**Hand-over after the visit to the regional hospital**

Porters there push meal and supply carts from the kitchen and stores to the wards all day, and the hospital can't fill the posts. It wants a driverless cart transport robot with its own closed cart. Staff load and park the cart. The robot fetches it, calls the lift by radio and delivers it unaided.

- Volume: 40 sets a year, one robot and one cart each.
- Load: 350 kg, cart included. The cart holds at least 0.85 m³ in two compartments, both locked by the hospital's padlock (5 mm shackle).
- Speed 1 m/s. Eight hours' work a day, rolling about a third of the time. 48 V on board.
- Lifts: car 1,100 mm wide and 2,100 mm deep, one door, 900 mm wide and 2,100 mm high. The robot goes in with its cart and has to come out backwards.
- It turns round in a 2.4 m corridor.
- Floors: sills up to 10 mm, ramps up to 1 in 12. It must hold on a ramp if the power fails.
- Robot and laden cart together: 700 kg at most.
- Staff park the cart only to within 10 mm. They must also be able to push it by hand.
- The cart is hosed out daily. The robot is wiped down.
- People walk all round it, so ISO 3691-4 for driverless trucks applies.
- Cost: €28,000 to make a set, and no more than €15,000 for tooling altogether.

We are a builder of special vehicles. We have turning, milling, sheet metal, tube bending, welding, painting and assembly in house. Our usual suppliers do castings, forgings, extrusions, mouldings in plastic and rubber, printed parts, springs, gears, woodwork and circuit boards.

**Design reasoning**

**1. What the route asks of the machine**
- I allow 200 kg for the robot. With 350 kg of cart and goods that is 550 kg, or 5.4 kN.
- A 1 in 12 ramp takes 5,400/12 = 450 N. Rolling resistance, taken at 4%, adds 216 N, so the wheels must push with 666 N.
- Raising the cart would take 350 x 9.81 = 3.43 kN.

**2. Tow the cart or carry it**
- A cart of 0.85 m³ is about 1.4 m long. A 700 mm tug and a 150 mm coupling bring that to 2.25 m, too long for the lift car. A trailer also steers badly when it backs out.
- So a low deck drives under the cart and lifts it. Robot and cart become one body 1,893 mm long, and the cart's wheels hang about 40 mm above the floor.
- A flat robot with no tower would be shorter, but the cart would hide the room from its navigation scanner. A 303 mm long tower at the front holds battery and electronics. Its mast puts the scanner above the cart, at 1,957 mm overall.

**3. Turning between the cart's castors**
- Drive wheels under the tower could stand wide apart, but the cart's tail would sweep a 3.5 m circle. With the wheels under the deck, 200 mm ahead of the cart's middle, the circle is 2.01 m.
- The price is width. The deck is 399 mm wide and passes the cart's castors with about 15 mm on each side, screw heads included, so the tyres' track is only 319 mm.

**4. Keeping six wheels on the floor**
- With two drive wheels and four castors on a rigid frame, a sill under a castor lifts a drive wheel.
- On each side a sprung rocker therefore joins the drive wheel to the rear castor. Its pivot is 300 mm from the wheel and 452 mm from the castor, so the wheel takes 452/752 = 60% of the pivot load.
- It swings 3.5° each way, which is 18 mm at the wheel.
- Each spring presses with (107 - 76) x 20 = 620 N, which adds grip when the deck is empty.

**5. Drive**
- The ramp needs 666 x 0.1/2 = 33 N m at each 200 mm wheel. A 2.39 N m motor through a 30:1 planetary gearbox gives 64 N m after losses.
- At 1 m/s the motor turns at 2,865 rpm, and it is rated for 3,000.
- Turning on the spot, the pair gives 2 x 64 x 0.1595/0.1 = 204 N m. I estimate the scrub of tyres and castors at 125 to 190 N m, still to be tested.
- Two 2 N m brakes hold 2 x 2 x 30/0.1 = 1,200 N against the ramp's 450 N.
- The gearbox lies inside a hollow steel spindle, and the wheel runs on two 90 x 115 mm bearings round it. Pins in soft bushes pass on torque alone, so the gearbox carries no wheel load.

**6. Lifting 70 mm from inside a 230 mm deck**
- A scissor with 400 mm arms, folded to 70 mm, starts at 10° and needs 3.43/tan 10° = 19 kN.
- Two cranks with 80 mm arms and 80 mm levers at right angles keep a ratio of 1:1 over the whole stroke. One actuator of 6.8 kN gives 5.65 kN at the platform.
- A flat tie rod pulls the rear crank. It passes between the motor ends with 6 mm on each side.
- The actuator's screw locks itself. Without power, a key winds it down through a plugged hole in the deck's side.
- Two posts guide the platform. Keepers under the rollers stop a load at one end from lifting the other.

**7. Finding a badly parked cart**
- Four acetal cones enter 46 mm holes in the cart's cross bearers. Their tips are 15 mm across, so they catch (46 - 15)/2 = 15.5, say 15 mm each way. One bearer has slots, which take up differences in length between the welded frames.
- Lowered, the cones pass at least 12 mm under the bearers.
- An inductive sensor at each bearer confirms that the cart is seated.

**8. Chassis**
- Two 5 mm side plates of S235 stand 386 mm apart, joined by 50 x 40 x 3 mm tubes.
- A wheel arch leaves only 44 mm of plate above it, so a 40 x 6 mm tie closes it below. The tie is screwed on, because the wheel comes out there.

**9. A cart to hose out**
- It is stainless 304 throughout its frame and body. Walls and door pans are 1 mm sheet, which keeps the mass down. A liner closes each door pan to a stiff box.
- The inner floor runs out level at the doors, and the shelves lift out.
- One latch covers both doors and takes the padlock.

**10. People and power**
- Four safety scanners look ahead, astern and to both sides. There are stop buttons on the tower and in the tail.
- The battery holds 48 x 40 = 1.92 kWh. Rolling takes about 290 W for a third of the time and the electronics about 110 W all the time, so eight hours use some 1.7 kWh. Inductive charging and a socket top it up.
- Most deck cables lie in two ducts, with loops to the rockers, actuator and platform. Mast cables run inside the hoop.

**11. Covers without moulds**
- Moulds for the tower's cap, foot covers, nose and tail would use up the tooling money. At 40 a year these are sintered in PA12 and painted.
- The plainer tower covers are 2 mm aluminium, laser-cut, folded and rolled, but for the 3 mm ABS one over the charging coil.

**Making**
- Chassis, platform, tower frame: laser-cut plate and sawn tube, welded and coated. Bush and axle seats are reamed after welding.
- Rockers and cranks: S355, welded, then bored or ground.
- Spindles, hubs, rims, guide posts: turned.
- Cart: laser-cut, folded and welded 304, with HDPE bumpers.
- Bought: motors, gearboxes, bearings, tyres, castors, actuator, battery, scanners, controls.

**Assembly and service**
1. Weld and coat the chassis; fit bushes and tail.
2. Fit cranks, tie rod and actuator.
3. Build each rocker with wheel and castor, set both in, and push the common axle through. Add the arch ties and front castors.
4. Fit limit switches, ducts and lid. Lower the platform onto its rollers, then add keepers and stop washers from below.
5. Close the deck; fit foot covers, tower frame and nose.
6. Fit electronics, shells, battery, cap and mast; close the rear panel.
7. Test stops, brakes and lift at full load.
- For a new tyre, jack up the deck and take off the deck side and arch tie. The rim comes off with six screws; bearings and drive stay.

**Check against the brief**
- 350 kg: met by calculation, 5.65 against 3.43 kN for the cart and about 0.3 kN for the platform itself.
- 1 m/s: met ahead. Reverse and tight turns are held to 0.3 m/s.
- 48 V: met.
- Lift: met, at 1,893 long, 642 wide over the latch and 1,957 high; the door is to be checked again once deck and cart are wider.
- 2.4 m corridor: met for room, 2.01 m. Even 900 mm wide, with its end 965 mm behind the drive wheels, the cart would sweep 2 x √(0.965² + 0.45²) = 2.13 m. The torque to turn on the spot is to be tested.
- Ramp: met for torque and brakes. The tyres' grip, to climb and to hold, isn't shown: it must be worked out from the drive wheels' load, facing up and down the ramp, and tried on a wet floor. Ground clearance where a ramp begins and ends is to be tested.
- 10 mm sills: to be tested. Starting from rest against one without a cart needs a tyre friction of about 0.63, which I don't count on, so sills are taken rolling. Stopped against one, the robot must back off and take it again with a run-up, whose length is to be tested in both directions; on the way out of the lift it must fit in the car, which is only 2,100 - 1,893 = 207 mm longer than the robot. If it doesn't, the 100 mm castors must give way to larger ones.
- 0.85 m³: met, 1.328 x 0.532 x 1.353 = 0.96 m³, which a partition divides into two compartments.
- Padlock: met, 7 mm holes.
- 700 kg: about 550 kg, to be weighed.
- 10 mm parking error: met by the geometry, 15 mm. That leaves 5 mm for the robot's own steering error, to be tested.
- Fetching and delivering the cart unaided, calling the lift, hand pushing, hosing, wiping and eight hours' work: to be tested.
- ISO 3691-4: missed as it stands, since a push may tip the robot or knock the cart off it. Both weak spots below must be cured first; then it is to be assessed and tested.
- €28,000 and €15,000: not costed; parts, working hours and tooling must be priced before release. Bought drives, plain steel in the robot, and folded and printed covers serve them.

**Weak spots**
Neither cure is in the model yet: it still has the narrow deck, track and cart, and no lock for the cart.
- The narrow track. With the load's centre 950 mm up, I estimate that the inner castors lift at about 10° of side slope, and at about 7° if the load is also 50 mm off centre and the castors trail inward. With an empty cart, a side push of little over 200 N at 1.5 m may do it. Heavy goods belong low. Before release, deck, track and cart must grow wider together, by no more than the 900 - 642 = 258 mm that the lift's door leaves, less room to steer through it, until tilt and push tests show that people leaning on the cart can't tip it. That adds mass and widens the turning circle.
- The cart only rests on the platform, kept in place by the cones; nothing clamps it, so a push or a knock can tip it off. Before release, the platform needs a lock that holds the cart down while it is carried and can be opened without power; room for it in the low deck has to be found.

design.py (build123d, millimetres) builds the pieces and their assembly, and ends with product, the parts list, where each made piece names the folder of its shop programs. Its other words: bodies: what moves as one, the first standing still; joins: how the copies of a body hold; joints: a tree, each at 0 in the pose drawn; stops: copies that meet at the end of a range; loops: pins that close a linkage; couples: gears, screws, belts and cables; rolls: how it runs on the floor; springs: their two ends; cables: drawn only; order: each copy with the way it comes from, and how far; show: about six seconds of the product at work; along: threaded on before the wire is fixed; carries: the load of its use; yearly: how many are made in a year; spec: the ratings, loads, sizes and flows of such a product; drives: what moves each axis; tools: tool points with their payload; unit: two parts of one bought reducer or screw. Part 1 of 5:

FILE: design.py
"""Hospital cart carrier: a low lifting deck on two driven rockers, a tower with a sensor mast, and its two-door cart."""
from functools import cache
from math import asin, cos, degrees, radians, sin, tan

from build123d import *

# x runs forward to the tower, y to the left. Sizes across are measured from the centre plane.

RIGHT, LEFT = -1, 1
SIDES = (RIGHT, LEFT)
CLEAR = {3: 3.4, 4: 4.5, 5: 5.5, 6: 6.6, 8: 9, 10: 11}  # ISO 273 clearance holes
TAPPING_D, TAPPING_PILOT = 4.2, 3.4
LEAD_IN = 0.4  # chamfer of shaft ends and bores
BUTTON_HOLE = 22.5  # IEC 60947-5-1 panel hole
RIVET_HOLE, RIVET_SINK, RIVET_L = {5: 7, 6: 9}, 1.5, {5: 11, 6: 13}  # countersunk rivet nuts
CLINCH_HOLE = {3: 4.2, 4: 5.4}  # self-clinching nuts
PLUG_PASS, BLANKING_HOLE = 20, 16  # a hole that an M12 plug passes; a hole for a blanking plug

# Deck and chassis
DECK_TOP, DECK_BOTTOM, DECK_SKIN = 230, 35, 1.5
FRAME_IN, FRAME_T, FRAME_TOP, FRAME_BOTTOM = 193, 5, 227, 38
FRAME_OUT = FRAME_IN + FRAME_T
DECK_HALF = FRAME_OUT + DECK_SKIN
FRAME_REAR, TOWER_X = -645, 825
DECK_SCREWS = [(x, z) for x in (-500, 80, 670) for z in (92, 218)]
CROSS_W, CROSS_H, CROSS_WALL, CROSS_Z = 50, 40, 3, 138
CROSS_TOP, CROSS_BOTTOM = CROSS_Z + CROSS_H / 2, CROSS_Z - CROSS_H / 2
BULKHEAD_X, NOSE_END_X = TOWER_X + 1, TOWER_X + 215
LID_SCREWS = [(y, 205) for y in (-120, 120)]
HARNESS_SILL = 145
TAIL_L, TAIL_TIP, TAIL_R, TAIL_BOTTOM, TAIL_SCREWS = 115, 170, 40, 45, [(y, z) for y in (-140, 140) for z in (105, 205)]
TAIL_SCAN, TAIL_STOP, TAIL_CABLE_Z, TAIL_BUSH_D = (140, 171), (45, 200), 150, 12  # scanner slot from, to; stop button y, z
STOP_SEAT, STOP_NOTCH = 65, 100  # the stop button lies within the tail's outline
PAN_T, PAN_BOTTOM, PAN_RIM, PAN_REAR, PAN_SPINE, PAN_FLANGES = 2, 32, 62, -445, 88, ((-190, -130), (-70, -10), (360, TOWER_X))
PAN_SCREWS = [(x, 52) for x in (-160, -40, 400, 780)]

# Rockers, drive wheels and castors
WHEEL_X, WHEEL_D, TYRE_IN, TYRE_W, RIM_D, RIM_BORE, RIM_PCD, RIM_SINK = 200, 200, 137, 45, 170, 142, 156, 10
WHEEL_Z, WHEEL_OUT = WHEEL_D / 2, TYRE_IN + TYRE_W
RIM_SHRINK, RIM_PILOT_L, HUB_D, JACK_HOLES, JACK_THREAD = 0.2, 10, RIM_BORE - 1, [(0, s * RIM_PCD / 2) for s in SIDES], 15
ARCH_R, ARCH_Z, ARCH_TIE, ARCH_TIE_Z, ARCH_HOLES = 105, 78, (310, 40, 6), 60, [(s * u, 0) for s in SIDES for u in (120, 140)]
PIVOT_X, PIVOT_Z, PIVOT_D, PIVOT_IN, PIVOT_OUT, PIVOT_TUBE_D, PIVOT_BUSH_D = -100, 64, 25, 44, 179, 40, 28
BOSS_D, BOSS_T, END_WASHER_D, END_WASHER_T, AXLE_THREAD = 50, 12, 32, 4, 18
ROCKER_IN, ROCKER_T, ROCKER_TOP, ROCKER_BOTTOM, ROCKER_BOSS_R, ROCKER_SWING = 102, 12, 94.5, 40, 70, 3.5
ROCKER_BOX_XS, ROCKER_BOX_RISE = (8, 225), 2.5  # from the pivot; it rises to clear the belly pan
SPRING_X, SPRING_Y, SPRING_D, SPRING_WIRE, SPRING_COILS, SPRING_FREE = 40, 148, 46, 5.5, 7, 107  # 20 N/mm, 620 N as fitted
SPRING_LUG, SPIGOT_D, SPIGOT_H, CUP_T, CUP_HOLE, ROD_L = (54, 10), 34, 8, 2, 25, 170
SPRING_L, ROD_TOP = CROSS_BOTTOM - CUP_T - ROCKER_BOTTOM, ROCKER_BOTTOM - SPRING_LUG[1] + ROD_L
BUFFER_H, BUFFER_Y, REBOUND_H, REBOUND_Z = 15, ROCKER_IN + ROCKER_T / 2, 15, CROSS_TOP + (SPRING_X - PIVOT_X) * tan(radians(ROCKER_SWING))
PILOT_D, SPINDLE_IN, SPINDLE_END, SPINDLE_PCD, MOTOR_PCD, GEARBOX_D, GEAR_RATIO = 100, 110, 175, 118, 90, 80, 30
BEARING_BORE, BEARING_D, BEARING_W, BEARING_AT, SPACER_W = 90, 115, 13, 134, 5  # 61818
BEARING_END = BEARING_AT + 2 * BEARING_W + SPACER_W
SEAL_BORE, SEAL_D, HUB_IN, HUB_OUT, HUB_FLANGE_D, HUB_CAP_PCD, HUB_CAP_T = 95, 110, 126, 176, 176, 128, 6
OUTPUT_FACE, OUTPUT_D, OUTPUT_PCD, DRIVE_PINS, DRIVE_PIN_D, DRIVE_PIN_L = 168, 68, 54, 8, 10, 26
COUPLING_FACE, COUPLING_D, COUPLING_BUSH_D, CAP_RECESS_D, HUB_CAP_TOP = OUTPUT_FACE + 2, 76, 16, 108, HUB_OUT + HUB_CAP_T
MOTOR_FACE, MOTOR_L, MOTOR_D, MOTOR_FLANGE_D, MOTOR_FLANGE_T, MOTOR_SPIGOT_D, MOTOR_SHAFT_D = SPINDLE_IN - 8, 92, 80, PILOT_D - 1, 8, 70, 14
CASTOR_D, CASTOR_H, CASTOR_TRAIL, CASTOR_PLATE, CASTOR_PLATE_T, CASTOR_HOLES, PAD_L, PAD_T = 100, 128, 30, (100, 80), 6, (80, 60), 110, 8
REAR_CASTOR, FRONT_CASTOR, CASTOR_ROOM = (-552, 112), (1000, 178), 174  # as far out as they can swivel within the covers
FOOT_TOP, TIP_ROOM = CASTOR_H + PAD_T, (14, 1.5)  # room for the tips of the castor screws: width, height

# Lift
STROKE, CRANK_R, CRANK_Z, CRANK_XS, CRANK_D, CRANK_HALF = 70, 80, 168, (-410, 360), 30, 182
CRANK_ANGLE = degrees(asin(STROKE / 2 / CRANK_R))
CRANK_RUN, CRANK_RISE = CRANK_R * cos(radians(CRANK_ANGLE)), STROKE / 2
CRANK_PITCH = CRANK_XS[1] - CRANK_XS[0]
ARM_IN, ARM_T, LEVER_IN, LEVER_T, PIN_D, PIN_Z, TIE_T, TIE_W, TIE_BUSH_D = 149, 10, 4.5, 6, 12, CRANK_Z - CRANK_RUN, 8, 16, 14
ROLLER_D, ROLLER_W, TRACK_IN, TRACK_T, TRACK_OFFSET, TRACK_PITCH = 32, 14, 132, 15, 76, 36
TRACK_L, TRACK_GAP, TRACK_FACE, KEEPER_T, KEEPER_PITCH = 72, 48, ROLLER_D / 2 + 0.1, 8, 60
BLOCK_IN, BLOCK_T, BLOCK_L, BLOCK_H, BLOCK_EAR, BLOCK_PITCH, SHELF_T = 161, 22, 104, 32, 12, 84, 12
BLOCK_BORE, BLOCK_SEAT, BLOCK_LIP, BALL_D, BALL_W = 47, 18, 42, 40.7, 22  # spherical plain bearing GE30, ISO 12240-1
ANCHOR_X, ANCHOR_REACH, LUG_T, CLEVIS_W, CLEVIS_GAP, HAND_SOCKET = 740, 30, 22, 38, 24, (0, -14)
ACTUATOR_L, KEY_HOLE = ANCHOR_X - CRANK_XS[1] - CRANK_RISE, (ANCHOR_X + HAND_SOCKET[0], PIN_Z + HAND_SOCKET[1])
PLATFORM_TOP, PLATFORM_T, PLATFORM_HALF, PLATFORM_XS, SKIRT_H, RIB_T = DECK_TOP + STROKE, 3, 189, (-634, 720), STROKE, 10
RIB_TOP = PLATFORM_TOP - PLATFORM_T
RIB_BOTTOM = RIB_TOP - RIB_T
CONE_XS, CONE_Y, CONE_D, CONE_H, CONE_LAND, CONE_TIP = (-CRANK_PITCH / 2, CRANK_PITCH / 2), 160, 44, 12, 4, 15
POST_XS, POST_Y, POST_D, POST_HOLE, POST_WASHER_T, GUIDE_D, GUIDE_LAND = (-240, -240 + CRANK_PITCH), -70, 20, 15, 4, 25, 16
POST_END, GUIDE_FLANGE, STOP_WASHER_W, STOP_WASHER_T = CROSS_BOTTOM, 3, 32, 8
SWITCH_FOOT, SWITCH_SHELF, SWITCH_REACH, SWITCH_GAP, SWITCH_PITCH, SWITCH_T = POST_END + 3, 208, 24, 1, 50, 3
FLAG_REACH = CROSS_W / 2 + SWITCH_REACH  # from a post to the axis of the limit switches
DUCT_LEVEL = 199  # height of the cables in the ducts
DUCT_Y, DUCT_W, DUCT_H, DUCT_T, DUCT_SPACER, DUCT_XS, DUCT_FEET = 34, 42, 16, 1.5, 32, (20, 620), (SPRING_X, POST_XS[1])

# Tower: lengths from its rear face, heights from the floor
TOWER_HALF, TOWER_CORNER, FACET_ANGLE, SEAM_Y, CROWN_ANGLE, CROWN_R = 285, 240, 70, 165, 12, 700
REAR_R, CORNER_R, SHELL_T, PRINT_T, SEAM = 30, 55, 2, 4, 1
SEAM_X = TOWER_CORNER + (TOWER_HALF - SEAM_Y) / tan(radians(FACET_ANGLE))
CROWN_X = SEAM_X + SEAM_Y * tan(radians(CROWN_ANGLE))
TOWER_TOP, EAVES_Z, CREASE_X, BEVEL_ANGLE, EAVES_ANGLE, CONSOLE_ANGLE, CAP_EDGE = 1346, 1290, 90, 21, 29, 31, 5
FOOT_BOTTOM, WAIST_Z, NOSE_TOP, BROW_Z = 15, 216, 200, 1140
SIDE_SLOT, FRONT_SLOT, FRONT_SLOT_HALF, SLOT_BACK_Y, SLOT_BACK_X = (38, 64), (FOOT_TOP + PRINT_T, 171), 215, 222, 200
SIDE_SCANNER, SIDE_SCANNER_Z, SCANNER_W, SCANNER_H, SCANNER_HOLES = (65, TOWER_HALF - 30), 108, 60, 40, 36
FRONT_SCANNER_X, FRONT_SCANNER_HOLES, FRONT_SCANNER_LUG_Z, FRONT_SCANNER_LUG_T, NOSE_NOTCH = 250, (48, 128), 192, 4, 72
FOOT_SCREWS, NOSE_SCREWS, NOSE_LUG, NOSE_RISE = [(125, 262), (200, 262)], [(-90, 155), (90, 155)], (8, 20, 28), (250, 5)
CART_BUFFER, CART_BUFFER_ZS, CART_BUFFER_SEAT, CART_BUFFER_SINK = (36, 20, 170), (260, 370), 24, 11
BROW_SCREW = (152, 1128)
COVER_TOP, COVER_END_Y, COVER_T = 471, 240, 3
COVER_SCREWS = [(x, z) for x in (68, 184) for z in (229, 452)]
COIL, COIL_AT, COIL_HOLES, COIL_Y, COIL_BRACKET_T, COIL_FEET = (152, 192, 30), (126, 341), (110, 150), 242, 6, [(110, 219), (190, 219)]
SIDE_LIGHT, SIDE_LIGHT_AT, LENS_DEPTH, LENS_ROOM, LENS_THREAD = (120, 16), (136, 1186), 11, 4, 9
FRONT_LIGHT, FRONT_LIGHT_Z, FRONT_LIGHT_BACK = (280, 15), 1168, 272
LAMP_BOARD, LAMP_HOLES, BOARD_T, BOARD_CORNER, BOARD_HOLE = (136, 22), 124, 1.6, 2, 3.2
CONSOLE, CONSOLE_AT, CONSOLE_T, SCREEN, SCREEN_AT, SCREEN_EARS = (184, 250), 106, 1.5, (126, 130), (-4, 0), (90, 146)
CONSOLE_BUTTONS, SERVICE_SOCKET, CARD_READER = [(x, 100) for x in (-63, -27, 9, 45)], (66, -98), (-22, -104)
STOP_AT, ISOLATOR_AT = (56, 0), (44, -60)
RELEASE_AT = (100, 1010)  # key switch that lets the brakes go, on the left side
CAP_SCREWS = [(x, s * 198) for s in SIDES for x in (14, 84)]
# Tower frame and electronics
POST_W, POST_WALL, PLATE_T, SEAT_W, SEAT_T = 30, 3, 6, 30, 15
BASE_TOP, TOP_PLATE_Z, MAST_PLATE_Z = FRAME_TOP + PLATE_T, 1150, 1284
REAR_POST, FRONT_POST = (SHELL_T + POST_W / 2, 205), (230, 146)
TOWER_BOLTS = [(x, s * (FRAME_IN - SEAT_W / 2)) for s in SIDES for x in (50, 95, 140, 185)]
BATTERY, BATTERY_X, STRAP_X, STRAP_T, STRAP_Y, STRAP_PAD, STRAP_SQUEEZE = (195, 300, 250), 110, 117.5, 3, 170, 10, 3
BATTERY_POLES, POLE_H, BATTERY_GRIP_Y, TRAY_T, TRAY_H = [(-45, 35), (-45, -40), (-75, 0)], 12, 115, 2, 14  # plus, minus, data
BATTERY_FOOT, TONGUE, RISER_YS = BASE_TOP + TRAY_T, 285, (77, 128)
REAR_SCREW_ZS, FRONT_SCREW_ZS, FORMER_ZS, FORMER_T, FORMER_TAB = (430, 705, 985, 1260), (300, 660, 1020), (517, 1122), 3, 14
REAR_POST_ZS = CART_BUFFER_ZS + REAR_SCREW_ZS
PANEL_X, PANEL_T, PANEL_W, PANEL_H, PANEL_ZS, PANEL_HOLES, WING, DRIVER = FRONT_POST[0] - POST_W / 2, 3, 494, 268, (675, 960), 230, 205, (120, 76, 34)
UNITS = {  # panel, place to the right of and above its middle as seen from the rear, size
    "charger": (0, (-80, 30), (170, 100, 60)), "converter": (0, (78, 62), (110, 64, 50)), "fuse": (0, (-10, -96), (44, 60, 32)),
    "contactor a": (0, (52, -60), (62, 44, 62)), "contactor b": (0, (108, -60), (62, 44, 62)), "control fuse": (0, (8, 20), (44, 60, 32)), "precharge": (0, (8, 96), (44, 60, 32)),
    "right driver": (0, (WING, 55), DRIVER), "left driver": (0, (-WING, 55), DRIVER), "fuse box": (0, (WING, -78), (80, 70, 40)), "shunt": (0, (-WING, -78), (80, 70, 50)),
    "computer": (1, (-78, 38), (150, 104, 56)), "safety": (1, (78, 56), (110, 96, 95)), "router": (1, (-78, -94), (46, 96, 30)),
    "monitor": (1, (WING, 66), (100, 70, 60)), "brake relay": (1, (WING, -60), (70, 60, 40)), "lift driver": (1, (-WING, -55), DRIVER), "rescue": (1, (-WING, 78), (70, 70, 55))}
UNIT_EAR, EAR_T, TERMINAL_PITCH, TERMINAL_STEP = 7, 2, 10, 12
IO_BOARD, IO_HOLES, IO_AT, IO_SPACER = (110, 90), (100, 80), (76, -68), 10
IO_PORTS = {name: (13 * (k - 3), v) for v, names in ((38, ("right lamp", "left lamp", "front lamp 1", "front lamp 2", "beacon", "fan", "supply")),
                                                     (-38, ("link", "button 1", "button 2", "button 3", "button 4", "cart 1", "cart 2"))) for k, name in enumerate(names)}
FAN_Z, FAN_HOLES, SPEAKER_Z, SPEAKER_HOLES, SOCKET_AT = 1060, 105, 1215, 60, (-120, 560)

# Mast: lengths from the plane of the hoop, heights from the floor
MAST_X, MAST_D, MAST_WALL, MAST_Y, MAST_R, MAST_TOP = 34, 42.4, 2, 165, 100, 1706
MAST_FOOT, PLUG_H, PLUG_BORE, PLUG_HOLES = TOP_PLATE_Z + PLATE_T, 14, 18, 28
CLAMP, CLAMP_TOP, CLAMP_BOTTOM, CLAMP_SCREWS, CLAMP_GAP, CLAMP_COLLAR = (84, 128), 1749, 1675, (60, 96), 1, (54, 2)
HEAD_X, NECK_TOP, NECK_SPACER, NECK_HOLES, BEACON_D, BEACON_WALL, BEACON_Z, HEAD_Z, HEAD_T = -9, 1755, 12, 26, 106, 3, 1784, 1828, 12
NAVIGATOR_W, NAVIGATOR_H, NAVIGATOR_HOLES, HOOD_L, ANTENNA_AT, ANTENNA_L = 106, 62, 88, 170, (150, -55), 194
CAMERA, CAMERA_AT, CAMERA_TILT, CAMERA_SCREWS, CHEEK_T, CHEEK_SCREW = (60, 80, 68), (162, 1717), 35, (-8, -22), 4, (95, 1716)

# Cart: heights from the bottom of its wheels
CART_UNDER, RAIL_W, RAIL_H, RAIL_WALL, CART_FLOOR_T, CART_SKIN, ROOF_T = 248, 40, 25, 1.5, 1.5, 1, 1.5
RAIL_TOP, END_RAIL_H, BEARER_H, BEARER_WALL, CONE_HOLE, CONE_SLOT = CART_UNDER + RAIL_H, 15, 40, 2, CONE_D + 2, 8
CART_SEAT, CART_FLOOR = RAIL_TOP - END_RAIL_H, RAIL_TOP + CART_FLOOR_T  # between the side rails the underside is higher, to pass over the cones
CART_LIFT, INNER_FLOOR = PLATFORM_TOP - CART_SEAT, CART_SEAT + BEARER_H + CART_FLOOR_T
CART_L, CART_W, BUMPER_R, CORNER_ENDS = 1530, 630, 35, (522, 187)
RAIL_X, RAIL_Y, BEARER_W = CART_L / 2 - 45, CART_W / 2 - 40, 80  # outer faces of the frame
BODY_X, BODY_Y, BODY_FRONT, BODY_RETURN, HEM, ROOF_Z, ROOF_Y = 665, 268, 266, 25, 9, 1652.5, 297
DOOR_Y, DOOR_Z, DOOR_H, DOOR_D, DOOR_T, LINER_T, DOOR_GAP, HINGE_T = 295, 290.5, 1320, 25, 1, 0.6, (-11, 42), 6
BAR_X, BAR_Y, BAR_D, BAR_WALL, BAR_SLEEVE_D, BAR_SLEEVE_HOLE = 742, 292, 25, 2, 14, 14.2
BAR_TOP, COLLAR_H = ROOF_Z - RAIL_H, DOOR_Z - HINGE_T - CART_FLOOR
CORNER_SCREWS, SIDE_BUMPER_XS, END_BUMPER_YS = ((560, 284), (742, 215)), (-440, 0, 440), (-130, 130)
CART_WHEEL_D, CART_WHEEL_Y, CART_CASTOR_XS, CART_TRAIL, CART_PAD, CART_HOLES = 200, 260, (-537, 603), 46, (135, 100, 8), (105, 80)
CART_CASTOR_H, CART_PLATE_T = CART_UNDER - CART_PAD[2], 5
DOOR_REST, DOOR_REST_X = (44, 20, 15), 530
SHELF_ZS, SHELF, SHELF_RIB, RUNNER = (726, 1176), (656, 520), 20, (22, 480, 1.5)
LATCH_AT, LATCH_T, LATCH_XS, LATCH_BOTTOM, LATCH_TOP, LATCH_OPEN, LATCH_STOP = (20, 1640), 4, (-28, 52), 1600, 1654, 170, 67
HASP_X, HASP_BOTTOM, HASP_L, HASP_HOLE, HASP_GAP, STAPLE_T, STAPLE_LEDGE = -72, 1629, 30, 7, 2, 2, 10
LATCH_PIN_D, LATCH_HEAD, LATCH_PIN_THREAD, SHIM_T, WAVE_ROOM = 10, (20, 4), 20, 0.3, 0.9  # the wave washer stands 2 high when it is free
LATCH_BLOCK, LATCH_DEPTH, DOOR_CATCH, CATCH_REACH = (50, 20), ROOF_Y - BODY_FRONT, (64, 20, 8), 24
CARD, CARD_T, CARD_AT, PADLOCK_AT, SHACKLE_W, SHACKLE_D = (90, 140), 3, (75, 1518), (HASP_X, -316, 1641), 22, 5


# ---------------------------------------------------------------- sketches and features

def outline(points, plane=Plane.XY):
    """A closed sketch through points (u, v) or (u, v, corner radius)."""
    corners, rounds = [Vector(*p[:2]) for p in points], []
    for k, (corner, p) in enumerate(zip(corners, points)):
        a, b = ((corners[n % len(points)] - corner).normalized() for n in (k - 1, k + 1))
        r, half = p[2] if len(p) > 2 else 0, radians(a.get_angle(b)) / 2
        rounds.append((corner + a * r / tan(half), corner + (a + b).normalized() * (r / sin(half) - r), corner + b * r / tan(half)) if r else (corner,))
    edges = []
    for before, arc in zip(rounds[-1:] + rounds, rounds):
        if (arc[0] - before[-1]).length > 1e-6:
            edges.append(Edge.make_line(before[-1], arc[0]))
        if len(arc) == 3:
            edges.append(Edge.make_three_point_arc(*arc))
    face = Face(Wire(edges))
    return plane * (face if face.normal_at().Z > 0 else -face)


def inset(points, by, closed=False):
    """The path that runs so far to the left of these points."""
    corners, out = [Vector(*p[:2]) for p in points], []
    for k, p in enumerate(points):
        before, after = corners[k] - corners[k - 1], corners[(k + 1) % len(points)] - corners[k]
        if not closed:
            before, after = after if k == 0 else before, before if k == len(points) - 1 else after
        a, b = (Vector(0, 0, 1).cross(way.normalized()) for way in (before, after))
        q = corners[k] + (a + b) * by / (1 + a.dot(b))
        out.append((q.X, q.Y, *[r - by if a.cross(b).Z > 0 else r + by for r in p[2:]]))
    return out


def folded(points, t, plane=Plane.XY):
    """The section of a bent sheet: one face follows the points, the metal lies to their left."""
    return outline([*points, *inset(points, t)[::-1]], plane)


def box_points(u0, u1, v0, v1, *radius):
    return [(u0, v0, *radius), (u1, v0, *radius), (u1, v1, *radius), (u0, v1, *radius)]


def centred(length, width, *radius, at=(0, 0)):
    return box_points(at[0] - length / 2, at[0] + length / 2, at[1] - width / 2, at[1] + width / 2, *radius)


def both_sides(points):
    """Points of the right half, followed by their mirror images."""
    return [*points, *[(p[0], -p[1], *p[2:]) for p in points[::-1] if p[1]]]


def grid(length, width, at=(0, 0)):
    return [(at[0] + i * length / 2, at[1] + j * width / 2) for j in SIDES for i in SIDES]


def circle_of(d, count, start=0):
    return [(d / 2 * cos(radians(start + 360 * k / count)), d / 2 * sin(radians(start + 360 * k / count))) for k in range(count)]


def prism(points, start, end, plane=Plane.XY, mode=Mode.ADD):
    extrude(outline(points, plane.offset(start)), end - start, mode=mode)


def pocket(points, start, end, plane=Plane.XY):
    prism(points, start, end, plane, Mode.SUBTRACT)


def bosses(d, places, start, end, plane=Plane.XY, mode=Mode.ADD):
    with Locations(*[plane * Pos(u, v, (start + end) / 2) for u, v in places]):
        Cylinder(d / 2, abs(end - start), mode=mode)


def holes(d, places, start, end, plane=Plane.XY):
    bosses(d, places, start, end, plane, Mode.SUBTRACT)


def countersinks(size, places, top, depth, place=Location()):
    """For ISO 10642 heads."""
    with Locations(*[place * Pos(u, v, top) for u, v in places]):
        CounterSinkHole(CLEAR[size] / 2, 1.12 * size, depth, 90)


def rivet_holes(size, places):
    """Through one wall of a tube, from places on its outside."""
    with Locations(*places):
        CounterSinkHole(RIVET_HOLE[size] / 2, RIVET_HOLE[size] / 2 + RIVET_SINK, RIVET_L[size], 90)


def turned(points, place=Location(), mode=Mode.ADD):
    """Revolves points (radius, height) about the z axis of a place."""
    revolve(place * outline(points, Plane.XZ), Axis(place), mode=mode)


def hexagon(across_flats):
    return circle_of(across_flats / cos(radians(30)), 6)


def facing(x, y, z, way):
    """A place whose z axis points that way."""
    return Plane((x, y, z), x_dir=(0, 1, 0) if way[0] else (1, 0, 0), z_dir=way).location


def mirrored(part, about=Plane.XZ):
    with BuildPart() as other:
        add(part)
        mirror(about=about, mode=Mode.REPLACE)
    return other.part


UP, DOWN, AHEAD, BACK = (0, 0, 1), (0, 0, -1), (1, 0, 0), (-1, 0, 0)
SIDE_VIEW, END_VIEW = Plane.XZ, Plane.YZ  # (x, z) seen from the right; (y, z) seen from ahead
RIGHTWARD, ACROSS, ORIGIN = (0, -1, 0), (0, 1, 0), [(0, 0)]


def beside(side, inner, t=0, x=0, z=0):
    """The place of a plate drawn in side view, whose inner face lies so far from the centre plane."""
    return Pos(x, -inner if side == RIGHT else inner + t, z) * SIDE_VIEW.location


def outward(side, x, y, z):
    return facing(x, side * y, z, (0, side, 0))


# ---------------------------------------------------------------- chassis

ARCH_SCREWS = [(WHEEL_X + u, ARCH_TIE_Z) for u, v in ARCH_HOLES]
FRONT_CASTOR_SCREWS = grid(*CASTOR_HOLES, (FRONT_CASTOR[0] - TOWER_X, FRONT_CASTOR[1]))


@cache
def make_right_side_plate():
    step = BULKHEAD_X + FRAME_T
    with BuildPart() as plate:
        prism([(FRAME_REAR, FRAME_BOTTOM), (step, FRAME_BOTTOM), (step, FOOT_TOP, 1), (NOSE_END_X, FOOT_TOP), (NOSE_END_X, FRAME_TOP), (FRAME_REAR, FRAME_TOP)], 0, FRAME_T)
        for x0, x1 in ((430, 500), (570, 640)):  # service windows
            pocket(box_points(x0, x1, 66, 108, 15), 0, FRAME_T)
        pocket(box_points(WHEEL_X - ARCH_R, WHEEL_X + ARCH_R, -ARCH_R, ARCH_Z + ARCH_R, ARCH_R), 0, FRAME_T)  # with the deck jacked up the wheel sinks to the middle of its arch, and comes off through it
        pocket(box_points(REAR_CASTOR[0] - 34, REAR_CASTOR[0] + 34, 0, 104, 8), 0, FRAME_T)  # the castor swings through here
        holes(END_WASHER_D + 1, [(PIVOT_X, PIVOT_Z)], 0, FRAME_T)
        holes(BLANKING_HOLE + 2, [KEY_HOLE], 0, FRAME_T)
        holes(5, DECK_SCREWS, 0, FRAME_T)
        countersinks(6, ARCH_SCREWS, FRAME_T, FRAME_T)
        countersinks(4, PAN_SCREWS, FRAME_T, FRAME_T)
    return plate.part


@cache
def make_left_side_plate():
    return mirrored(make_right_side_plate(), Plane.XY.offset(FRAME_T / 2))


@cache
def make_arch_tie():
    """Closes a wheel arch below the axle."""
    with BuildPart() as tie:
        prism(centred(*ARCH_TIE[:2], 5), 0, ARCH_TIE[2])
        holes(6, ARCH_HOLES, 0, ARCH_TIE[2])
    return tie.part


@cache
def make_axle_boss():
    with BuildPart() as boss:
        turned(box_points(PIVOT_D / 2, BOSS_D / 2, 0, BOSS_T))
    return boss.part


@cache
def make_belly_pan():
    """Shuts the deck from below, but for the bays in which rockers, wheels and castors move."""
    (a, b), (c, d), (front, end) = PAN_FLANGES
    r, spine, boss = 2 * PAN_T, -PAN_SPINE, 1 + BOSS_T - FRAME_IN
    edge = r - FRAME_IN
    with BuildPart() as pan:
        prism(both_sides([(PAN_REAR, spine, 10), (a, spine, 10), (a, edge), (b, edge), (b, boss, 3), (c, boss, 3), (c, edge), (d, edge), (d, spine, 10), (front, spine, 10), (front, edge), (end, edge)]),
              PAN_BOTTOM, PAN_BOTTOM + PAN_T)
        for x0, x1 in PAN_FLANGES:
            extrude(folded([(-FRAME_IN, PAN_RIM), (-FRAME_IN, PAN_BOTTOM, r), (FRAME_IN, PAN_BOTTOM, r), (FRAME_IN, PAN_RIM)], PAN_T, END_VIEW.offset(x0)), x1 - x0)
        holes(CLINCH_HOLE[4], PAN_SCREWS, -FRAME_IN, FRAME_IN, SIDE_VIEW)
    return pan.part


@cache
def make_end_plate():
    with BuildPart() as plate:
        prism(box_points(-FRAME_IN, FRAME_IN, FRAME_BOTTOM, FRAME_TOP), 0, FRAME_T)
        holes(CLEAR[4], TAIL_SCREWS + [(s * SCANNER_HOLES / 2, TAIL_SCAN[0] - SCANNER_H / 2) for s in SIDES], 0, FRAME_T)
        holes(TAIL_BUSH_D, [(TAIL_STOP[0], TAIL_CABLE_Z)], 0, FRAME_T)
        holes(PLUG_PASS, [(0, TAIL_SCAN[0] - SCANNER_H / 2)], 0, FRAME_T)
    return plate.part


@cache
def make_bulkhead():
    with BuildPart() as plate:
        prism(box_points(-FRAME_IN, FRAME_IN, FRAME_BOTTOM, FRAME_TOP), 0, FRAME_T)
        pocket(box_points(-75, 75, HARNESS_SILL, 190, 15), 0, FRAME_T)  # harness
        holes(5, LID_SCREWS, 0, FRAME_T)
    return plate.part


@cache
def make_foot_plate():
    rear = BULKHEAD_X + FRAME_T - TOWER_X
    with BuildPart() as plate:
        prism(inset(TOWER_PLAN, rear, closed=True), 0, PAD_T)
        for s in SIDES:
            holes(8, [(x, s * y) for x, y in FRONT_CASTOR_SCREWS], 0, PAD_T)
            holes(CLEAR[4], [(x, s * y) for x, y in FOOT_SCREWS + SIDE_SCANNER_SCREWS], 0, PAD_T)
            holes(PLUG_PASS, [(SIDE_SCANNER[0], s * SIDE_SCANNER[1])], 0, PAD_T)
        holes(5, [(x, -y) for x, y in COIL_FEET], 0, PAD_T)
        pocket(box_points(70, 160, -55, 55, 20), 0, PAD_T)
    return plate.part


@cache
def make_nose_lug():
    with BuildPart() as lug:
        prism(centred(*NOSE_LUG[:2]), FOOT_TOP, FOOT_TOP + NOSE_LUG[2])
        holes(5, [(0, NOSE_SCREWS[0][1])], -NOSE_LUG[0], NOSE_LUG[0], END_VIEW)
    return lug.part


def box_tube(width, height, wall, start, end, plane=Plane.XY):
    prism(centred(width, height, 1.5 * wall), start, end, plane)
    pocket(centred(width - 2 * wall, height - 2 * wall, wall / 2), start, end, plane)


@cache
def make_anchor_tube():
    with BuildPart() as tube:
        box_tube(CROSS_W, CROSS_H, CROSS_WALL, -FRAME_IN, FRAME_IN, SIDE_VIEW)
        holes(6.6, [(0, 120)], -CROSS_H / 2, 0)  # vent for welding and coating
    return tube.part


@cache
def make_cross_tube():
    with BuildPart() as tube:
        box_tube(CROSS_W, CROSS_H, CROSS_WALL, -FRAME_IN, FRAME_IN, SIDE_VIEW)
        holes(GUIDE_D, [(0, POST_Y)], -CROSS_H / 2, CROSS_H / 2)
        rivet_holes(5, [facing(0, s * DUCT_Y, CROSS_H / 2, UP) for s in SIDES] + [facing(CROSS_W / 2, POST_Y + s * SWITCH_PITCH / 2, 0, AHEAD) for s in SIDES])
    return tube.part


@cache
def make_spring_tube():
    """The cross tube on which the rockers' springs and buffers bear."""
    with BuildPart() as tube:
        box_tube(CROSS_W, CROSS_H, CROSS_WALL, -FRAME_IN, FRAME_IN, SIDE_VIEW)
        holes(CUP_HOLE, [(0, s * SPRING_Y) for s in SIDES], -CROSS_H / 2, CROSS_H / 2)
        rivet_holes(5, [facing(0, s * DUCT_Y, CROSS_H / 2, UP) for s in SIDES])
        rivet_holes(6, [facing(0, s * BUFFER_Y, -CROSS_H / 2, DOWN) for s in SIDES])
    return tube.part


@cache
def make_anchor_lug():
    with BuildPart() as lug:
        prism([(-16, -16, 15), (ANCHOR_REACH, -16), (ANCHOR_REACH, 16), (-16, 16, 15)], 0, LUG_T)
        holes(PIN_D, ORIGIN, 0, LUG_T)
    return lug.part


@cache
def make_bearing_shelf():
    with BuildPart() as shelf:
        prism([(-BLOCK_L / 2, -BLOCK_T / 2, 4), (BLOCK_L / 2, -BLOCK_T / 2, 4), (BLOCK_L / 2, FRAME_IN - BLOCK_Y), (-BLOCK_L / 2, FRAME_IN - BLOCK_Y)], -SHELF_T, 0)
        holes(8, BLOCK_HOLES, -SHELF_T, 0)
    return shelf.part


@cache
def make_tower_seat():
    with BuildPart() as seat:
        prism(box_points(10, 210, -SEAT_W / 2, SEAT_W / 2), -SEAT_T, 0)
        holes(10, [(x, 0) for x, y in TOWER_BOLTS if y > 0], -SEAT_T, 0)
    return seat.part


# ---------------------------------------------------------------- rockers and drive wheels

MOTOR_SCREWS, PIN_CIRCLE = circle_of(MOTOR_PCD, 6), circle_of(OUTPUT_PCD, DRIVE_PINS, 7.5)


@cache
def make_rocker_arm():
    rear, front = REAR_CASTOR[0] - PAD_L / 2, REAR_CASTOR[0] + PAD_L / 2
    with BuildPart() as arm:
        prism([(rear, FOOT_TOP), (front + 4, FOOT_TOP, 3), (front + 4, 118, 10), (-400, ROCKER_BOTTOM, 60), (WHEEL_X, ROCKER_BOTTOM),
               (WHEEL_X, 140), (140, 134), (95, ROCKER_TOP, 40), (-380, ROCKER_TOP, 80), (front + 5, 174, 25), (rear, 150, 6)], 0, ROCKER_T)
        bosses(2 * ROCKER_BOSS_R, [(WHEEL_X, WHEEL_Z)], 0, ROCKER_T)
        bosses(64, [(PIVOT_X, PIVOT_Z + 4)], 0, ROCKER_T)
        holes(PILOT_D, [(WHEEL_X, WHEEL_Z)], 0, ROCKER_T)
        chamfer(arm.edges(Select.LAST).filter_by(GeomType.CIRCLE).sort_by(Axis.Z)[-1], LEAD_IN)
        holes(CLEAR[8], [(WHEEL_X + u, WHEEL_Z + v) for u, v in circle_of(SPINDLE_PCD, 6)], 0, ROCKER_T)
        holes(PIVOT_TUBE_D + 0.3, [(PIVOT_X, PIVOT_Z)], 0, ROCKER_T)
    return arm.part


@cache
def make_rocker_box():
    """Lies along the arm from pivot to wheel, and keeps it from bending sideways and twisting. Its end is coped to the pivot tube, so that one seam closes it."""
    with BuildPart() as tube:
        box_tube(CROSS_H, CROSS_W, CROSS_WALL, *ROCKER_BOX_XS, END_VIEW)
        holes(PIVOT_TUBE_D, ORIGIN, -CROSS_W / 2, CROSS_W / 2)
    return tube.part


@cache
def make_spring_lug():
    (width, t), root = SPRING_LUG, ROCKER_IN - SPRING_Y
    with BuildPart() as lug:
        prism([(-width / 2, root), (width / 2, root), (width / 2, width / 2, 20), (-width / 2, width / 2, 20)], -t, 0)
        holes(10, ORIGIN, -t, 0)
    return lug.part


@cache
def make_rocker_spring():
    """Adds to the drive wheel's grip when the deck is empty. It is light, for the inner one would help a laden robot to heel."""
    with BuildPart() as spring:
        turned(box_points(SPRING_D / 2 - SPRING_WIRE, SPRING_D / 2, 0, SPRING_L))
    return spring.part


@cache
def make_spring_spigot():
    r, bore = SPIGOT_D / 2, 5.25
    with BuildPart() as spigot:
        turned([(bore, 0), (r, 0), (r, SPIGOT_H - 2), (r - 2, SPIGOT_H), (bore, SPIGOT_H)])
    return spigot.part


@cache
def make_spring_cup():
    """Its collar sits tight in the spring tube; the rod swings in its bore."""
    r, collar, bore, tip = SPIGOT_D / 2, CUP_HOLE / 2 + 0.05, 10, -CUP_T - SPIGOT_H
    with BuildPart() as cup:
        turned([(bore, tip), (r - 2, tip), (r, tip + 2), (r, -CUP_T), (SPRING_D / 2, -CUP_T), (SPRING_D / 2, 0), (collar, 0), (collar, CROSS_WALL), (collar - 0.5, CROSS_WALL + 0.5), (bore, CROSS_WALL + 0.5)])
    return cup.part


@cache
def make_pivot_tube():
    """Bored for both bushes in one pass, once the rocker is welded."""
    r, seat, length = PIVOT_TUBE_D / 2, PIVOT_BUSH_D / 2, PIVOT_OUT - PIVOT_IN
    with BuildPart() as tube:
        turned([(seat + 0.5, 0), (r - 1, 0), (r, 1), (r, length - 1), (r - 1, length), (seat + 0.5, length), (seat, length - 0.5), (seat, 0.5)])
    return tube.part


@cache
def make_castor_pad():
    with BuildPart() as pad:
        prism(centred(PAD_L, CASTOR_PLATE[1], 6), 0, PAD_T)
        holes(8, grid(*CASTOR_HOLES), 0, PAD_T)
    return pad.part


@cache
def make_rocker_axle():
    """Screwed to both sides of the chassis, which it ties together."""
    with BuildPart() as axle:
        bosses(PIVOT_D - 0.04, ORIGIN, -FRAME_IN, FRAME_IN)
        chamfer(axle.edges().filter_by(GeomType.CIRCLE), LEAD_IN)
        for s in SIDES:
            holes(6, ORIGIN, s * FRAME_IN, s * (FRAME_IN - AXLE_THREAD))
    return axle.part


@cache
def make_spindle():
    """Heights are distances from the centre plane, as for the hub, its cap and the rim."""
    bore, pilot, seat, flange, end = GEARBOX_D / 2, PILOT_D / 2 - 0.02, BEARING_BORE / 2 - 0.01, ROCKER_IN + ROCKER_T, SPINDLE_END
    with BuildPart() as spindle:
        turned([(bore + 1, SPINDLE_IN), (pilot - 0.5, SPINDLE_IN), (pilot, SPINDLE_IN + 0.5), (pilot, flange), (68, flange), (68, flange + 10), (SEAL_BORE / 2, flange + 10),
                (SEAL_BORE / 2, BEARING_AT - 0.5), (SEAL_BORE / 2 - 0.5, BEARING_AT), (seat, BEARING_AT), (seat, end - 1), (seat - 1, end),
                (bore + 1, end), (bore + 1, end - 2), (bore, end - 3), (bore, SPINDLE_IN + 1)])
        turned(box_points(43.25, seat, BEARING_END, BEARING_END + 3.15), mode=Mode.SUBTRACT)  # groove for DIN 471 circlip 90
        holes(8, circle_of(SPINDLE_PCD, 6), flange, flange + 10)
        holes(5, MOTOR_SCREWS, SPINDLE_IN, SPINDLE_IN + 13)
    return spindle.part


@cache
def make_wheel_hub():
    """A short pilot at the flange centres the rim; the rest is relieved."""
    r, pilot, flange, seal, seat = HUB_D / 2, RIM_BORE / 2 - 0.05, HUB_FLANGE_D / 2, SEAL_D / 2, BEARING_D / 2 - 0.02  # the turning rings sit tight
    with BuildPart() as hub:
        turned([(seal + 0.5, HUB_IN), (flange - 1, HUB_IN), (flange, HUB_IN + 1), (flange, TYRE_IN), (pilot, TYRE_IN), (pilot, TYRE_IN + RIM_PILOT_L), (r, TYRE_IN + RIM_PILOT_L + 2),
                (r, HUB_OUT - 0.5), (r - 0.5, HUB_OUT), (seat + 1, HUB_OUT), (seat, HUB_OUT - 1), (seat, BEARING_AT), (seal, BEARING_AT), (seal, HUB_IN + 0.5)])
        holes(5, circle_of(RIM_PCD, 6), HUB_IN, TYRE_IN)
        holes(5, circle_of(HUB_CAP_PCD, 6), HUB_OUT - 14, HUB_OUT)
    return hub.part


@cache
def make_wheel_rim():
    """Comes off with its tyre after six screws, pushed by two M6 in its jacking threads if it sticks; hub, bearings and drive stay."""
    r = RIM_D / 2 + 0.04  # the tyre's band is pressed on; as bought, its bore is 0.3 smaller than it is drawn
    bore = (RIM_BORE + RIM_SHRINK) / 2  # the band closes it by 0.11 to 0.19, which leaves 0.11 or more on the hub's pilot
    with BuildPart() as rim:
        turned([(bore + 1, TYRE_IN), (r, TYRE_IN), (r, WHEEL_OUT - 0.5), (r - 0.5, WHEEL_OUT), (bore, WHEEL_OUT), (bore, TYRE_IN + 1)])
        holes(CLEAR[5], circle_of(RIM_PCD, 6), TYRE_IN, WHEEL_OUT)
        holes(10, circle_of(RIM_PCD, 6), WHEEL_OUT - RIM_SINK, WHEEL_OUT)
        holes(6, JACK_HOLES, TYRE_IN, TYRE_IN + JACK_THREAD)
        holes(CLEAR[6], JACK_HOLES, TYRE_IN + JACK_THREAD, WHEEL_OUT)
    return rim.part


@cache
def make_bearing_spacer():
    with BuildPart() as spacer:
        turned(box_points(54, BEARING_D / 2 - 0.1, 0, SPACER_W))
    return spacer.part


@cache
def make_inner_spacer():
    with BuildPart() as spacer:
        turned(box_points(BEARING_BORE / 2 + 0.1, SEAL_BORE / 2, 0, SPACER_W))
    return spacer.part


@cache
def make_hub_cap():
    """Eight grooved pins in the gearbox's output drive its boss through soft bushes and float in them, so that only the wheel bearings locate the hub.
    The bushes bear 2.7 MPa at the rated torque and 5.4 at the peak."""
    r, spigot, recess, boss, top = HUB_D / 2, BEARING_D / 2 - 0.05, CAP_RECESS_D / 2, COUPLING_D / 2, HUB_CAP_TOP
    with BuildPart() as cap:
        turned([(BLANKING_HOLE / 2, COUPLING_FACE), (boss, COUPLING_FACE), (boss, HUB_OUT), (recess, HUB_OUT), (recess, BEARING_END + 0.1), (spigot - 0.5, BEARING_END + 0.1), (spigot, BEARING_END + 0.6),
                (spigot, HUB_OUT), (r, HUB_OUT), (r, top - 0.5), (r - 0.5, top), (BLANKING_HOLE / 2, top)])
        countersinks(5, circle_of(HUB_CAP_PCD, 6), top, HUB_CAP_T)
        holes(COUPLING_BUSH_D, PIN_CIRCLE, COUPLING_FACE, top)
    return cap.part


# ---------------------------------------------------------------- lift

BLOCK_Y, BLOCK_HOLES = BLOCK_IN + BLOCK_T / 2, [(s * BLOCK_PITCH / 2, 0) for s in SIDES]
TRACK_Y, TRACK_H = TRACK_IN + TRACK_T / 2, RIB_BOTTOM - CRANK_Z - CRANK_RISE
TRACK_SCREWS = [(CRANK_XS[0] + TRACK_OFFSET - CONE_XS[0] + u, v) for u, v in grid(TRACK_PITCH, 2 * TRACK_Y)]  # from the line of the cones
KEEPER_HOLES = [(s * KEEPER_PITCH / 2, 0) for s in SIDES]
POST_AT = (POST_XS[0] - CONE_XS[0], POST_Y)
JOURNAL_D, JOURNAL_FROM = CRANK_D - 0.04, ARM_IN + ARM_T


@cache
def make_crank_shaft():
    with BuildPart() as shaft:
        bosses(JOURNAL_D, ORIGIN, -CRANK_HALF, CRANK_HALF)
        chamfer(shaft.edges().filter_by(GeomType.CIRCLE), LEAD_IN)
        bosses(CRANK_D, ORIGIN, -JOURNAL_FROM, JOURNAL_FROM)
    return shaft.part


def crank_plate(eye_r, t):
    with BuildPart() as plate:
        with BuildSketch() as sketch:
            Circle(24)
            with Locations((CRANK_R, 0)):
                Circle(eye_r)
            lean = asin((24 - eye_r) / CRANK_R)
            Polygon(*both_sides([(24 * sin(lean), -24 * cos(lean)), (CRANK_R + eye_r * sin(lean), -eye_r * cos(lean))]), align=None)
        extrude(amount=t)
        holes(CRANK_D + 0.3, ORIGIN, 0, t)
        holes(PIN_D, [(CRANK_R, 0)], 0, t)
    return plate.part


@cache
def make_crank_arm():
    """Its eye is reamed 12 H7 for the stud of a KR32 cam follower."""
    return crank_plate(16, ARM_T)


@cache
def make_crank_lever():
    return crank_plate(14, LEVER_T)


@cache
def make_tie_rod():
    """Always in tension; it runs between the twin levers, and between the drive motors with 6 to spare on each side."""
    eyes = [(0, 0), (CRANK_PITCH, 0)]
    with BuildPart() as rod:
        prism(box_points(0, CRANK_PITCH, -TIE_W / 2, TIE_W / 2), 0, TIE_T)
        bosses(2 * TIE_BUSH_D, eyes, 0, TIE_T)
        fillet([e for e in rod.edges().filter_by(Axis.Z) if abs(abs(e.center().Y) - TIE_W / 2) < 0.1], 20)
        holes(TIE_BUSH_D, eyes, 0, TIE_T)
    return rod.part


def clevis_pin(grip):
    r = PIN_D / 2 - 0.03
    with BuildPart() as pin:
        turned([(0, 3), (8.5, 3), (9, 2.5), (9, 0), (r, 0), (r, -grip - 3.5), (r - 1, -grip - 4.5), (0, -grip - 4.5)])
        turned(box_points(4.5, r, -grip - 1.15, -grip), mode=Mode.SUBTRACT)  # groove for DIN 6799 clip 9
    return pin.part


LONG_GRIP, SHORT_GRIP = CLEVIS_W + 0.4, 2 * (LEVER_IN + LEVER_T) + 0.4


@cache
def make_long_pin():
    return clevis_pin(LONG_GRIP)


@cache
def make_short_pin():
    return clevis_pin(SHORT_GRIP)


@cache
def make_bearing_block():
    """Its bearing aligns itself, so the welded shelves needn't be true."""
    half, ear, r = BLOCK_L / 2, BLOCK_EAR - BLOCK_H, 30
    with BuildPart() as block:
        prism([(-half, -BLOCK_H), (half, -BLOCK_H), (half, ear), (r, ear, 4.5), (r, r, r - 1), (-r, r, r - 1), (-r, ear, 4.5), (-half, ear)], 0, BLOCK_T)
        holes(BLOCK_LIP, ORIGIN, 0, BLOCK_T)
        holes(BLOCK_BORE - 0.02, ORIGIN, BLOCK_T - BLOCK_SEAT, BLOCK_T)
        chamfer(block.edges(Select.LAST).filter_by(GeomType.CIRCLE).sort_by(Axis.Z)[-1], LEAD_IN)
        holes(CLEAR[8], [(u, BLOCK_T / 2) for u, v in BLOCK_HOLES], -ear, BLOCK_H, SIDE_VIEW)
    return block.part


@cache
def make_roller_track():
    """Open below: the platform is lowered onto the rollers with its tracks on, and its posts find their bushes first."""
    half, gap, face = TRACK_L / 2, TRACK_GAP / 2, TRACK_FACE
    with BuildPart() as track:
        prism([(-half, -face), (-gap, -face), (-gap, face, 12), (gap, face, 12), (gap, -face), (half, -face), (half, TRACK_H), (-half, TRACK_H)], 0, TRACK_T)
        holes(8, [(s * TRACK_PITCH / 2, TRACK_T / 2) for s in SIDES], -TRACK_H, 20 - TRACK_H, SIDE_VIEW)
        holes(6, [(u, TRACK_T / 2) for u, v in KEEPER_HOLES], face - 18, face, SIDE_VIEW)
    return track.part


@cache
def make_track_keeper():
    """Shuts a track under its roller, so that a load on one end of the platform can't lift the other."""
    with BuildPart() as keeper:
        prism(centred(TRACK_L, TRACK_T), -KEEPER_T, 0)
        holes(CLEAR[6], KEEPER_HOLES, -KEEPER_T, 0)
    return keeper.part


def tray(x0, x1, y0, y1, t, side_depth, end_depth, hem=0):
    """A sheet whose top lies at z = 0, with its sides and ends folded down at an inside radius of one thickness; the sides may be hemmed."""
    r = 2 * t
    for (a, b), (c, d), depth, plane, way, lip in (((y0, y1), (x0, x1), side_depth, END_VIEW, 1, hem), ((x0, x1), (y0, y1), end_depth, SIDE_VIEW, -1, 0)):
        first, last = ([(u + s * 2 * r, lip - depth), (u + s * 2 * r, -depth, r), (u, -depth, r)] if lip else [(u, -depth)] for u, s in ((b, -1), (a, 1)))
        section = folded([*first, (b, 0, r), (a, 0, r), *last[::-1]], t, plane.offset(way * (c + r)))
        extrude(section, way * (d - c - 2 * r))

@cache
def make_platform():
    with BuildPart() as platform:
        tray(*PLATFORM_XS, -PLATFORM_HALF, PLATFORM_HALF, PLATFORM_T, SKIRT_H, SKIRT_H)
        for x in CONE_XS:
            holes(19, [(x + u, v) for u, v in TRACK_SCREWS], -PLATFORM_T, 0)
            holes(CLEAR[6], [(x, s * CONE_Y) for s in SIDES], -PLATFORM_T, 0)
            holes(POST_HOLE, [(x + POST_AT[0], POST_Y)], -PLATFORM_T, 0)
            holes(16, [(x, 0)], -PLATFORM_T, 0)
    return platform.part


@cache
def make_platform_rib():
    half, tip = PLATFORM_HALF - 8, POST_AT[0] + 22
    with BuildPart() as rib:
        prism([(-20, -half, 5), (88, -half, 5), (88, POST_Y - 22, 12), (tip, POST_Y - 22, 12), (tip, POST_Y + 22, 12), (45, POST_Y + 22, 12), (45, 95, 12), (88, 115, 12), (88, half, 5), (-20, half, 5)], -RIB_T, 0)
        countersinks(8, TRACK_SCREWS, 0, RIB_T)
        holes(6, [(0, s * CONE_Y) for s in SIDES], -RIB_T, 0)
        holes(POST_HOLE, [POST_AT], -RIB_T, 0)  # the post finds its bush before its screw is drawn tight
        holes(12, ORIGIN, -RIB_T, 0)  # M12 x 1 for the cart sensor
    return rib.part


POST_THREAD, POST_L, POST_SHOULDER = 24, RIB_BOTTOM - POST_END, CROSS_TOP + GUIDE_FLANGE + STROKE - POST_END


@cache
def make_guide_post():
    r = POST_D / 2 - 0.1
    with BuildPart() as post:
        turned([(0, 0), (r - 1, 0), (r, 1), (r, POST_SHOULDER), (14, POST_SHOULDER), (14, POST_L - 0.5), (13.5, POST_L), (0, POST_L)])
        holes(10, ORIGIN, 0, POST_THREAD)
        holes(10, ORIGIN, POST_L - POST_THREAD, POST_L)
    return post.part


@cache
def make_stop_washer():
    """Its flag points forward; on the front post it rises to the face of the upper limit switch, clear of the cross tube."""
    r = STOP_WASHER_W / 2
    with BuildPart() as washer:
        prism(box_points(-r, FLAG_REACH + r, -r, r, r), 0, STOP_WASHER_T)
        countersinks(10, ORIGIN, STOP_WASHER_T, STOP_WASHER_T)
    return washer.part


@cache
def make_guide_bush():
    """A short land at its top lets the post lean."""
    r, bore, length, land = GUIDE_D / 2 + 0.03, POST_D / 2, CROSS_H - 0.5, GUIDE_FLANGE - GUIDE_LAND
    with BuildPart() as bush:
        turned([(bore + 0.5, -length), (r - 0.5, -length), (r, 0.5 - length), (r, 0), (17, 0), (17, GUIDE_FLANGE), (bore + 0.8, GUIDE_FLANGE), (bore, GUIDE_FLANGE - 0.8), (bore, land), (bore + 0.5, land - 1)])
    return bush.part


@cache
def make_locating_cone():
    with BuildPart() as cone:
        turned([(0, 0), (CONE_D / 2, 0), (CONE_D / 2, CONE_LAND), (CONE_TIP / 2, CONE_H), (0, CONE_H)])
        countersinks(6, ORIGIN, CONE_H, CONE_H)
    return cone.part


@cache
def make_switch_bracket():
    """One switch looks down and sees the stop washer's flag at the top of the stroke, the other looks up and sees the platform at the bottom."""
    ear, half, root, bend = SWITCH_PITCH / 2 + 10, 13, SWITCH_SHELF - 20, 2 * SWITCH_T
    with BuildPart() as bracket:
        extrude(folded([(SWITCH_FOOT, SWITCH_REACH + half), (SWITCH_FOOT, 0, bend), (SWITCH_SHELF, 0, bend), (SWITCH_SHELF, SWITCH_REACH + half)], SWITCH_T, END_VIEW), half, both=True)
        right = [(ear, CROSS_Z - 8, 6), (ear, CROSS_Z + 12, 6), (half, CROSS_Z + 18, 6), (half, root)]
        prism([*right, *[(-u, *rest) for u, *rest in right[::-1]]], 0, SWITCH_T)
        holes(CLEAR[5], [(s * SWITCH_PITCH / 2, CROSS_Z) for s in SIDES], 0, SWITCH_T)
        holes(12, [(0, SWITCH_REACH)], -SWITCH_SHELF, -SWITCH_FOOT, SIDE_VIEW)  # M12 x 1 for the switches
    return bracket.part


def ears(size, at=(0, 0)):
    """The two fixing holes of an electronic unit."""
    return [(at[0] + s * (size[0] / 2 + UNIT_EAR), at[1]) for s in SIDES]


@cache
def make_cable_duct():
    with BuildPart() as duct:
        extrude(folded([(-DUCT_W / 2, DUCT_H), (-DUCT_W / 2, 0, 2 * DUCT_T), (DUCT_W / 2, 0, 2 * DUCT_T), (DUCT_W / 2, DUCT_H)], DUCT_T, END_VIEW.offset(DUCT_XS[0])), DUCT_XS[1] - DUCT_XS[0])
        holes(CLEAR[5], [(x, 0) for x in DUCT_FEET], 0, DUCT_T)
    return duct.part


# ---------------------------------------------------------------- deck covers

@cache
def make_right_deck_side():
    with BuildPart() as side:
        section = folded([(-PLATFORM_HALF - 2, DECK_TOP), (-DECK_HALF, DECK_TOP, 2 * DECK_SKIN), (-DECK_HALF, DECK_BOTTOM)], DECK_SKIN, END_VIEW.offset(FRAME_REAR))
        extrude(section, TOWER_X - SEAM - FRAME_REAR)
        holes(CLEAR[5], DECK_SCREWS, FRAME_OUT, DECK_HALF, SIDE_VIEW)
    return side.part


@cache
def make_left_deck_side():
    """A key through its hole, ahead of the cart's wheel, winds the lift down when there is no power"""
    with BuildPart() as side:
        add(mirrored(make_right_deck_side()))
        holes(BLANKING_HOLE, [KEY_HOLE], -DECK_HALF, -FRAME_OUT, SIDE_VIEW)
    return side.part


@cache
def make_deck_lid():
    """Shuts the deck between platform and tower"""
    with BuildPart() as lid:
        section = folded([(BULKHEAD_X, 194), (BULKHEAD_X, DECK_TOP, 2 * DECK_SKIN), (PLATFORM_XS[1] + 4, DECK_TOP, 2 * DECK_SKIN), (PLATFORM_XS[1] + 4, 216)], DECK_SKIN, SIDE_VIEW)
        extrude(section, PLATFORM_HALF, both=True)
        holes(CLEAR[5], LID_SCREWS, BULKHEAD_X - DECK_SKIN, BULKHEAD_X, END_VIEW)
    return lid.part


@cache
def make_tail_cover():
    """The tip of the deck, tapered to find its way between the cart's castors, with a slot for the rear scanner and a notch for the second stop button"""
    plan, (low, high), stop_y = both_sides([(-TAIL_L, -TAIL_TIP, TAIL_R), (0, -DECK_HALF)]), TAIL_SCAN, TAIL_STOP[0]
    room, notch = both_sides(inset([(-TAIL_L, 0), *plan[:2]], PRINT_T)[1:-1] + [(0, PRINT_T - DECK_HALF)]), STOP_NOTCH / 2
    with BuildPart() as tail:
        prism(plan, TAIL_BOTTOM, DECK_TOP)
        fillet([e for e in tail.edges().group_by(Axis.Z)[-1] if e.center().X < -1], 5)
        pocket(room, TAIL_BOTTOM + PRINT_T, low - PRINT_T)
        pocket(room, high + PRINT_T, DECK_TOP - PRINT_T)
        pocket(box_points(-TAIL_L, -12, -DECK_HALF, DECK_HALF), low, high)
        pocket(box_points(-12, 0, -175, 175), low, high)
        pocket(box_points(-SCANNER_W - 1, 0, -SCANNER_W / 2 - 1, SCANNER_W / 2 + 1), low - PRINT_T, low)
        pocket(box_points(-SCANNER_W - 1, 0, -22, 22), high, high + PRINT_T)
        prism(box_points(-24, 0, stop_y - 8, stop_y + 8), low, high)  # chimney for the stop button's cable
        pocket(box_points(-21, 0, stop_y - 5, stop_y + 5), low, high + PRINT_T)
        bosses(12, TAIL_SCREWS, -TAIL_L + 2.5, 0, END_VIEW)
        prism(box_points(2 - TAIL_L, PRINT_T - STOP_SEAT, stop_y - notch - PRINT_T, stop_y + notch + PRINT_T), high, DECK_TOP - PRINT_T)
        pocket(box_points(-TAIL_L - 10, -STOP_SEAT, stop_y - notch, stop_y + notch, 6), high, DECK_TOP)
        prism(plan, TAIL_BOTTOM, DECK_TOP, mode=Mode.INTERSECT)
        holes(TAPPING_PILOT, TAIL_SCREWS, -16, 0, END_VIEW)
        holes(BUTTON_HOLE, [TAIL_STOP], -STOP_SEAT, PRINT_T - STOP_SEAT, END_VIEW)
    return tail.part


# ---------------------------------------------------------------- tower covers

def on_facet(y):
    return TOWER_CORNER + (TOWER_HALF - y) / tan(radians(FACET_ANGLE)), -y


SIDE_CORNERS = [(0, -TOWER_HALF, REAR_R), (TOWER_CORNER, -TOWER_HALF, CORNER_R)]
TOWER_PLAN = both_sides([*SIDE_CORNERS, on_facet(SEAM_Y), (CROWN_X, 0, CROWN_R)])
REAR_OPENING = REAR_POST[1] - POST_W / 2
FAN_SCREWS, SPEAKER_SCREWS = grid(FAN_HOLES, FAN_HOLES, (0, FAN_Z)), grid(SPEAKER_HOLES, SPEAKER_HOLES, (0, SPEAKER_Z))
COVER_PATH = [(0, -COVER_END_Y), *SIDE_CORNERS, on_facet(COVER_END_Y)]
SIDE_SCANNER_SCREWS = [(SIDE_SCANNER[0] + s * SCANNER_HOLES / 2, SIDE_SCANNER[1]) for s in SIDES]
CONSOLE_PLANE = Plane((Pos(CREASE_X, 0, TOWER_TOP) * Rot(0, CONSOLE_ANGLE, 0) * Pos(CONSOLE_AT, 0, 0)))
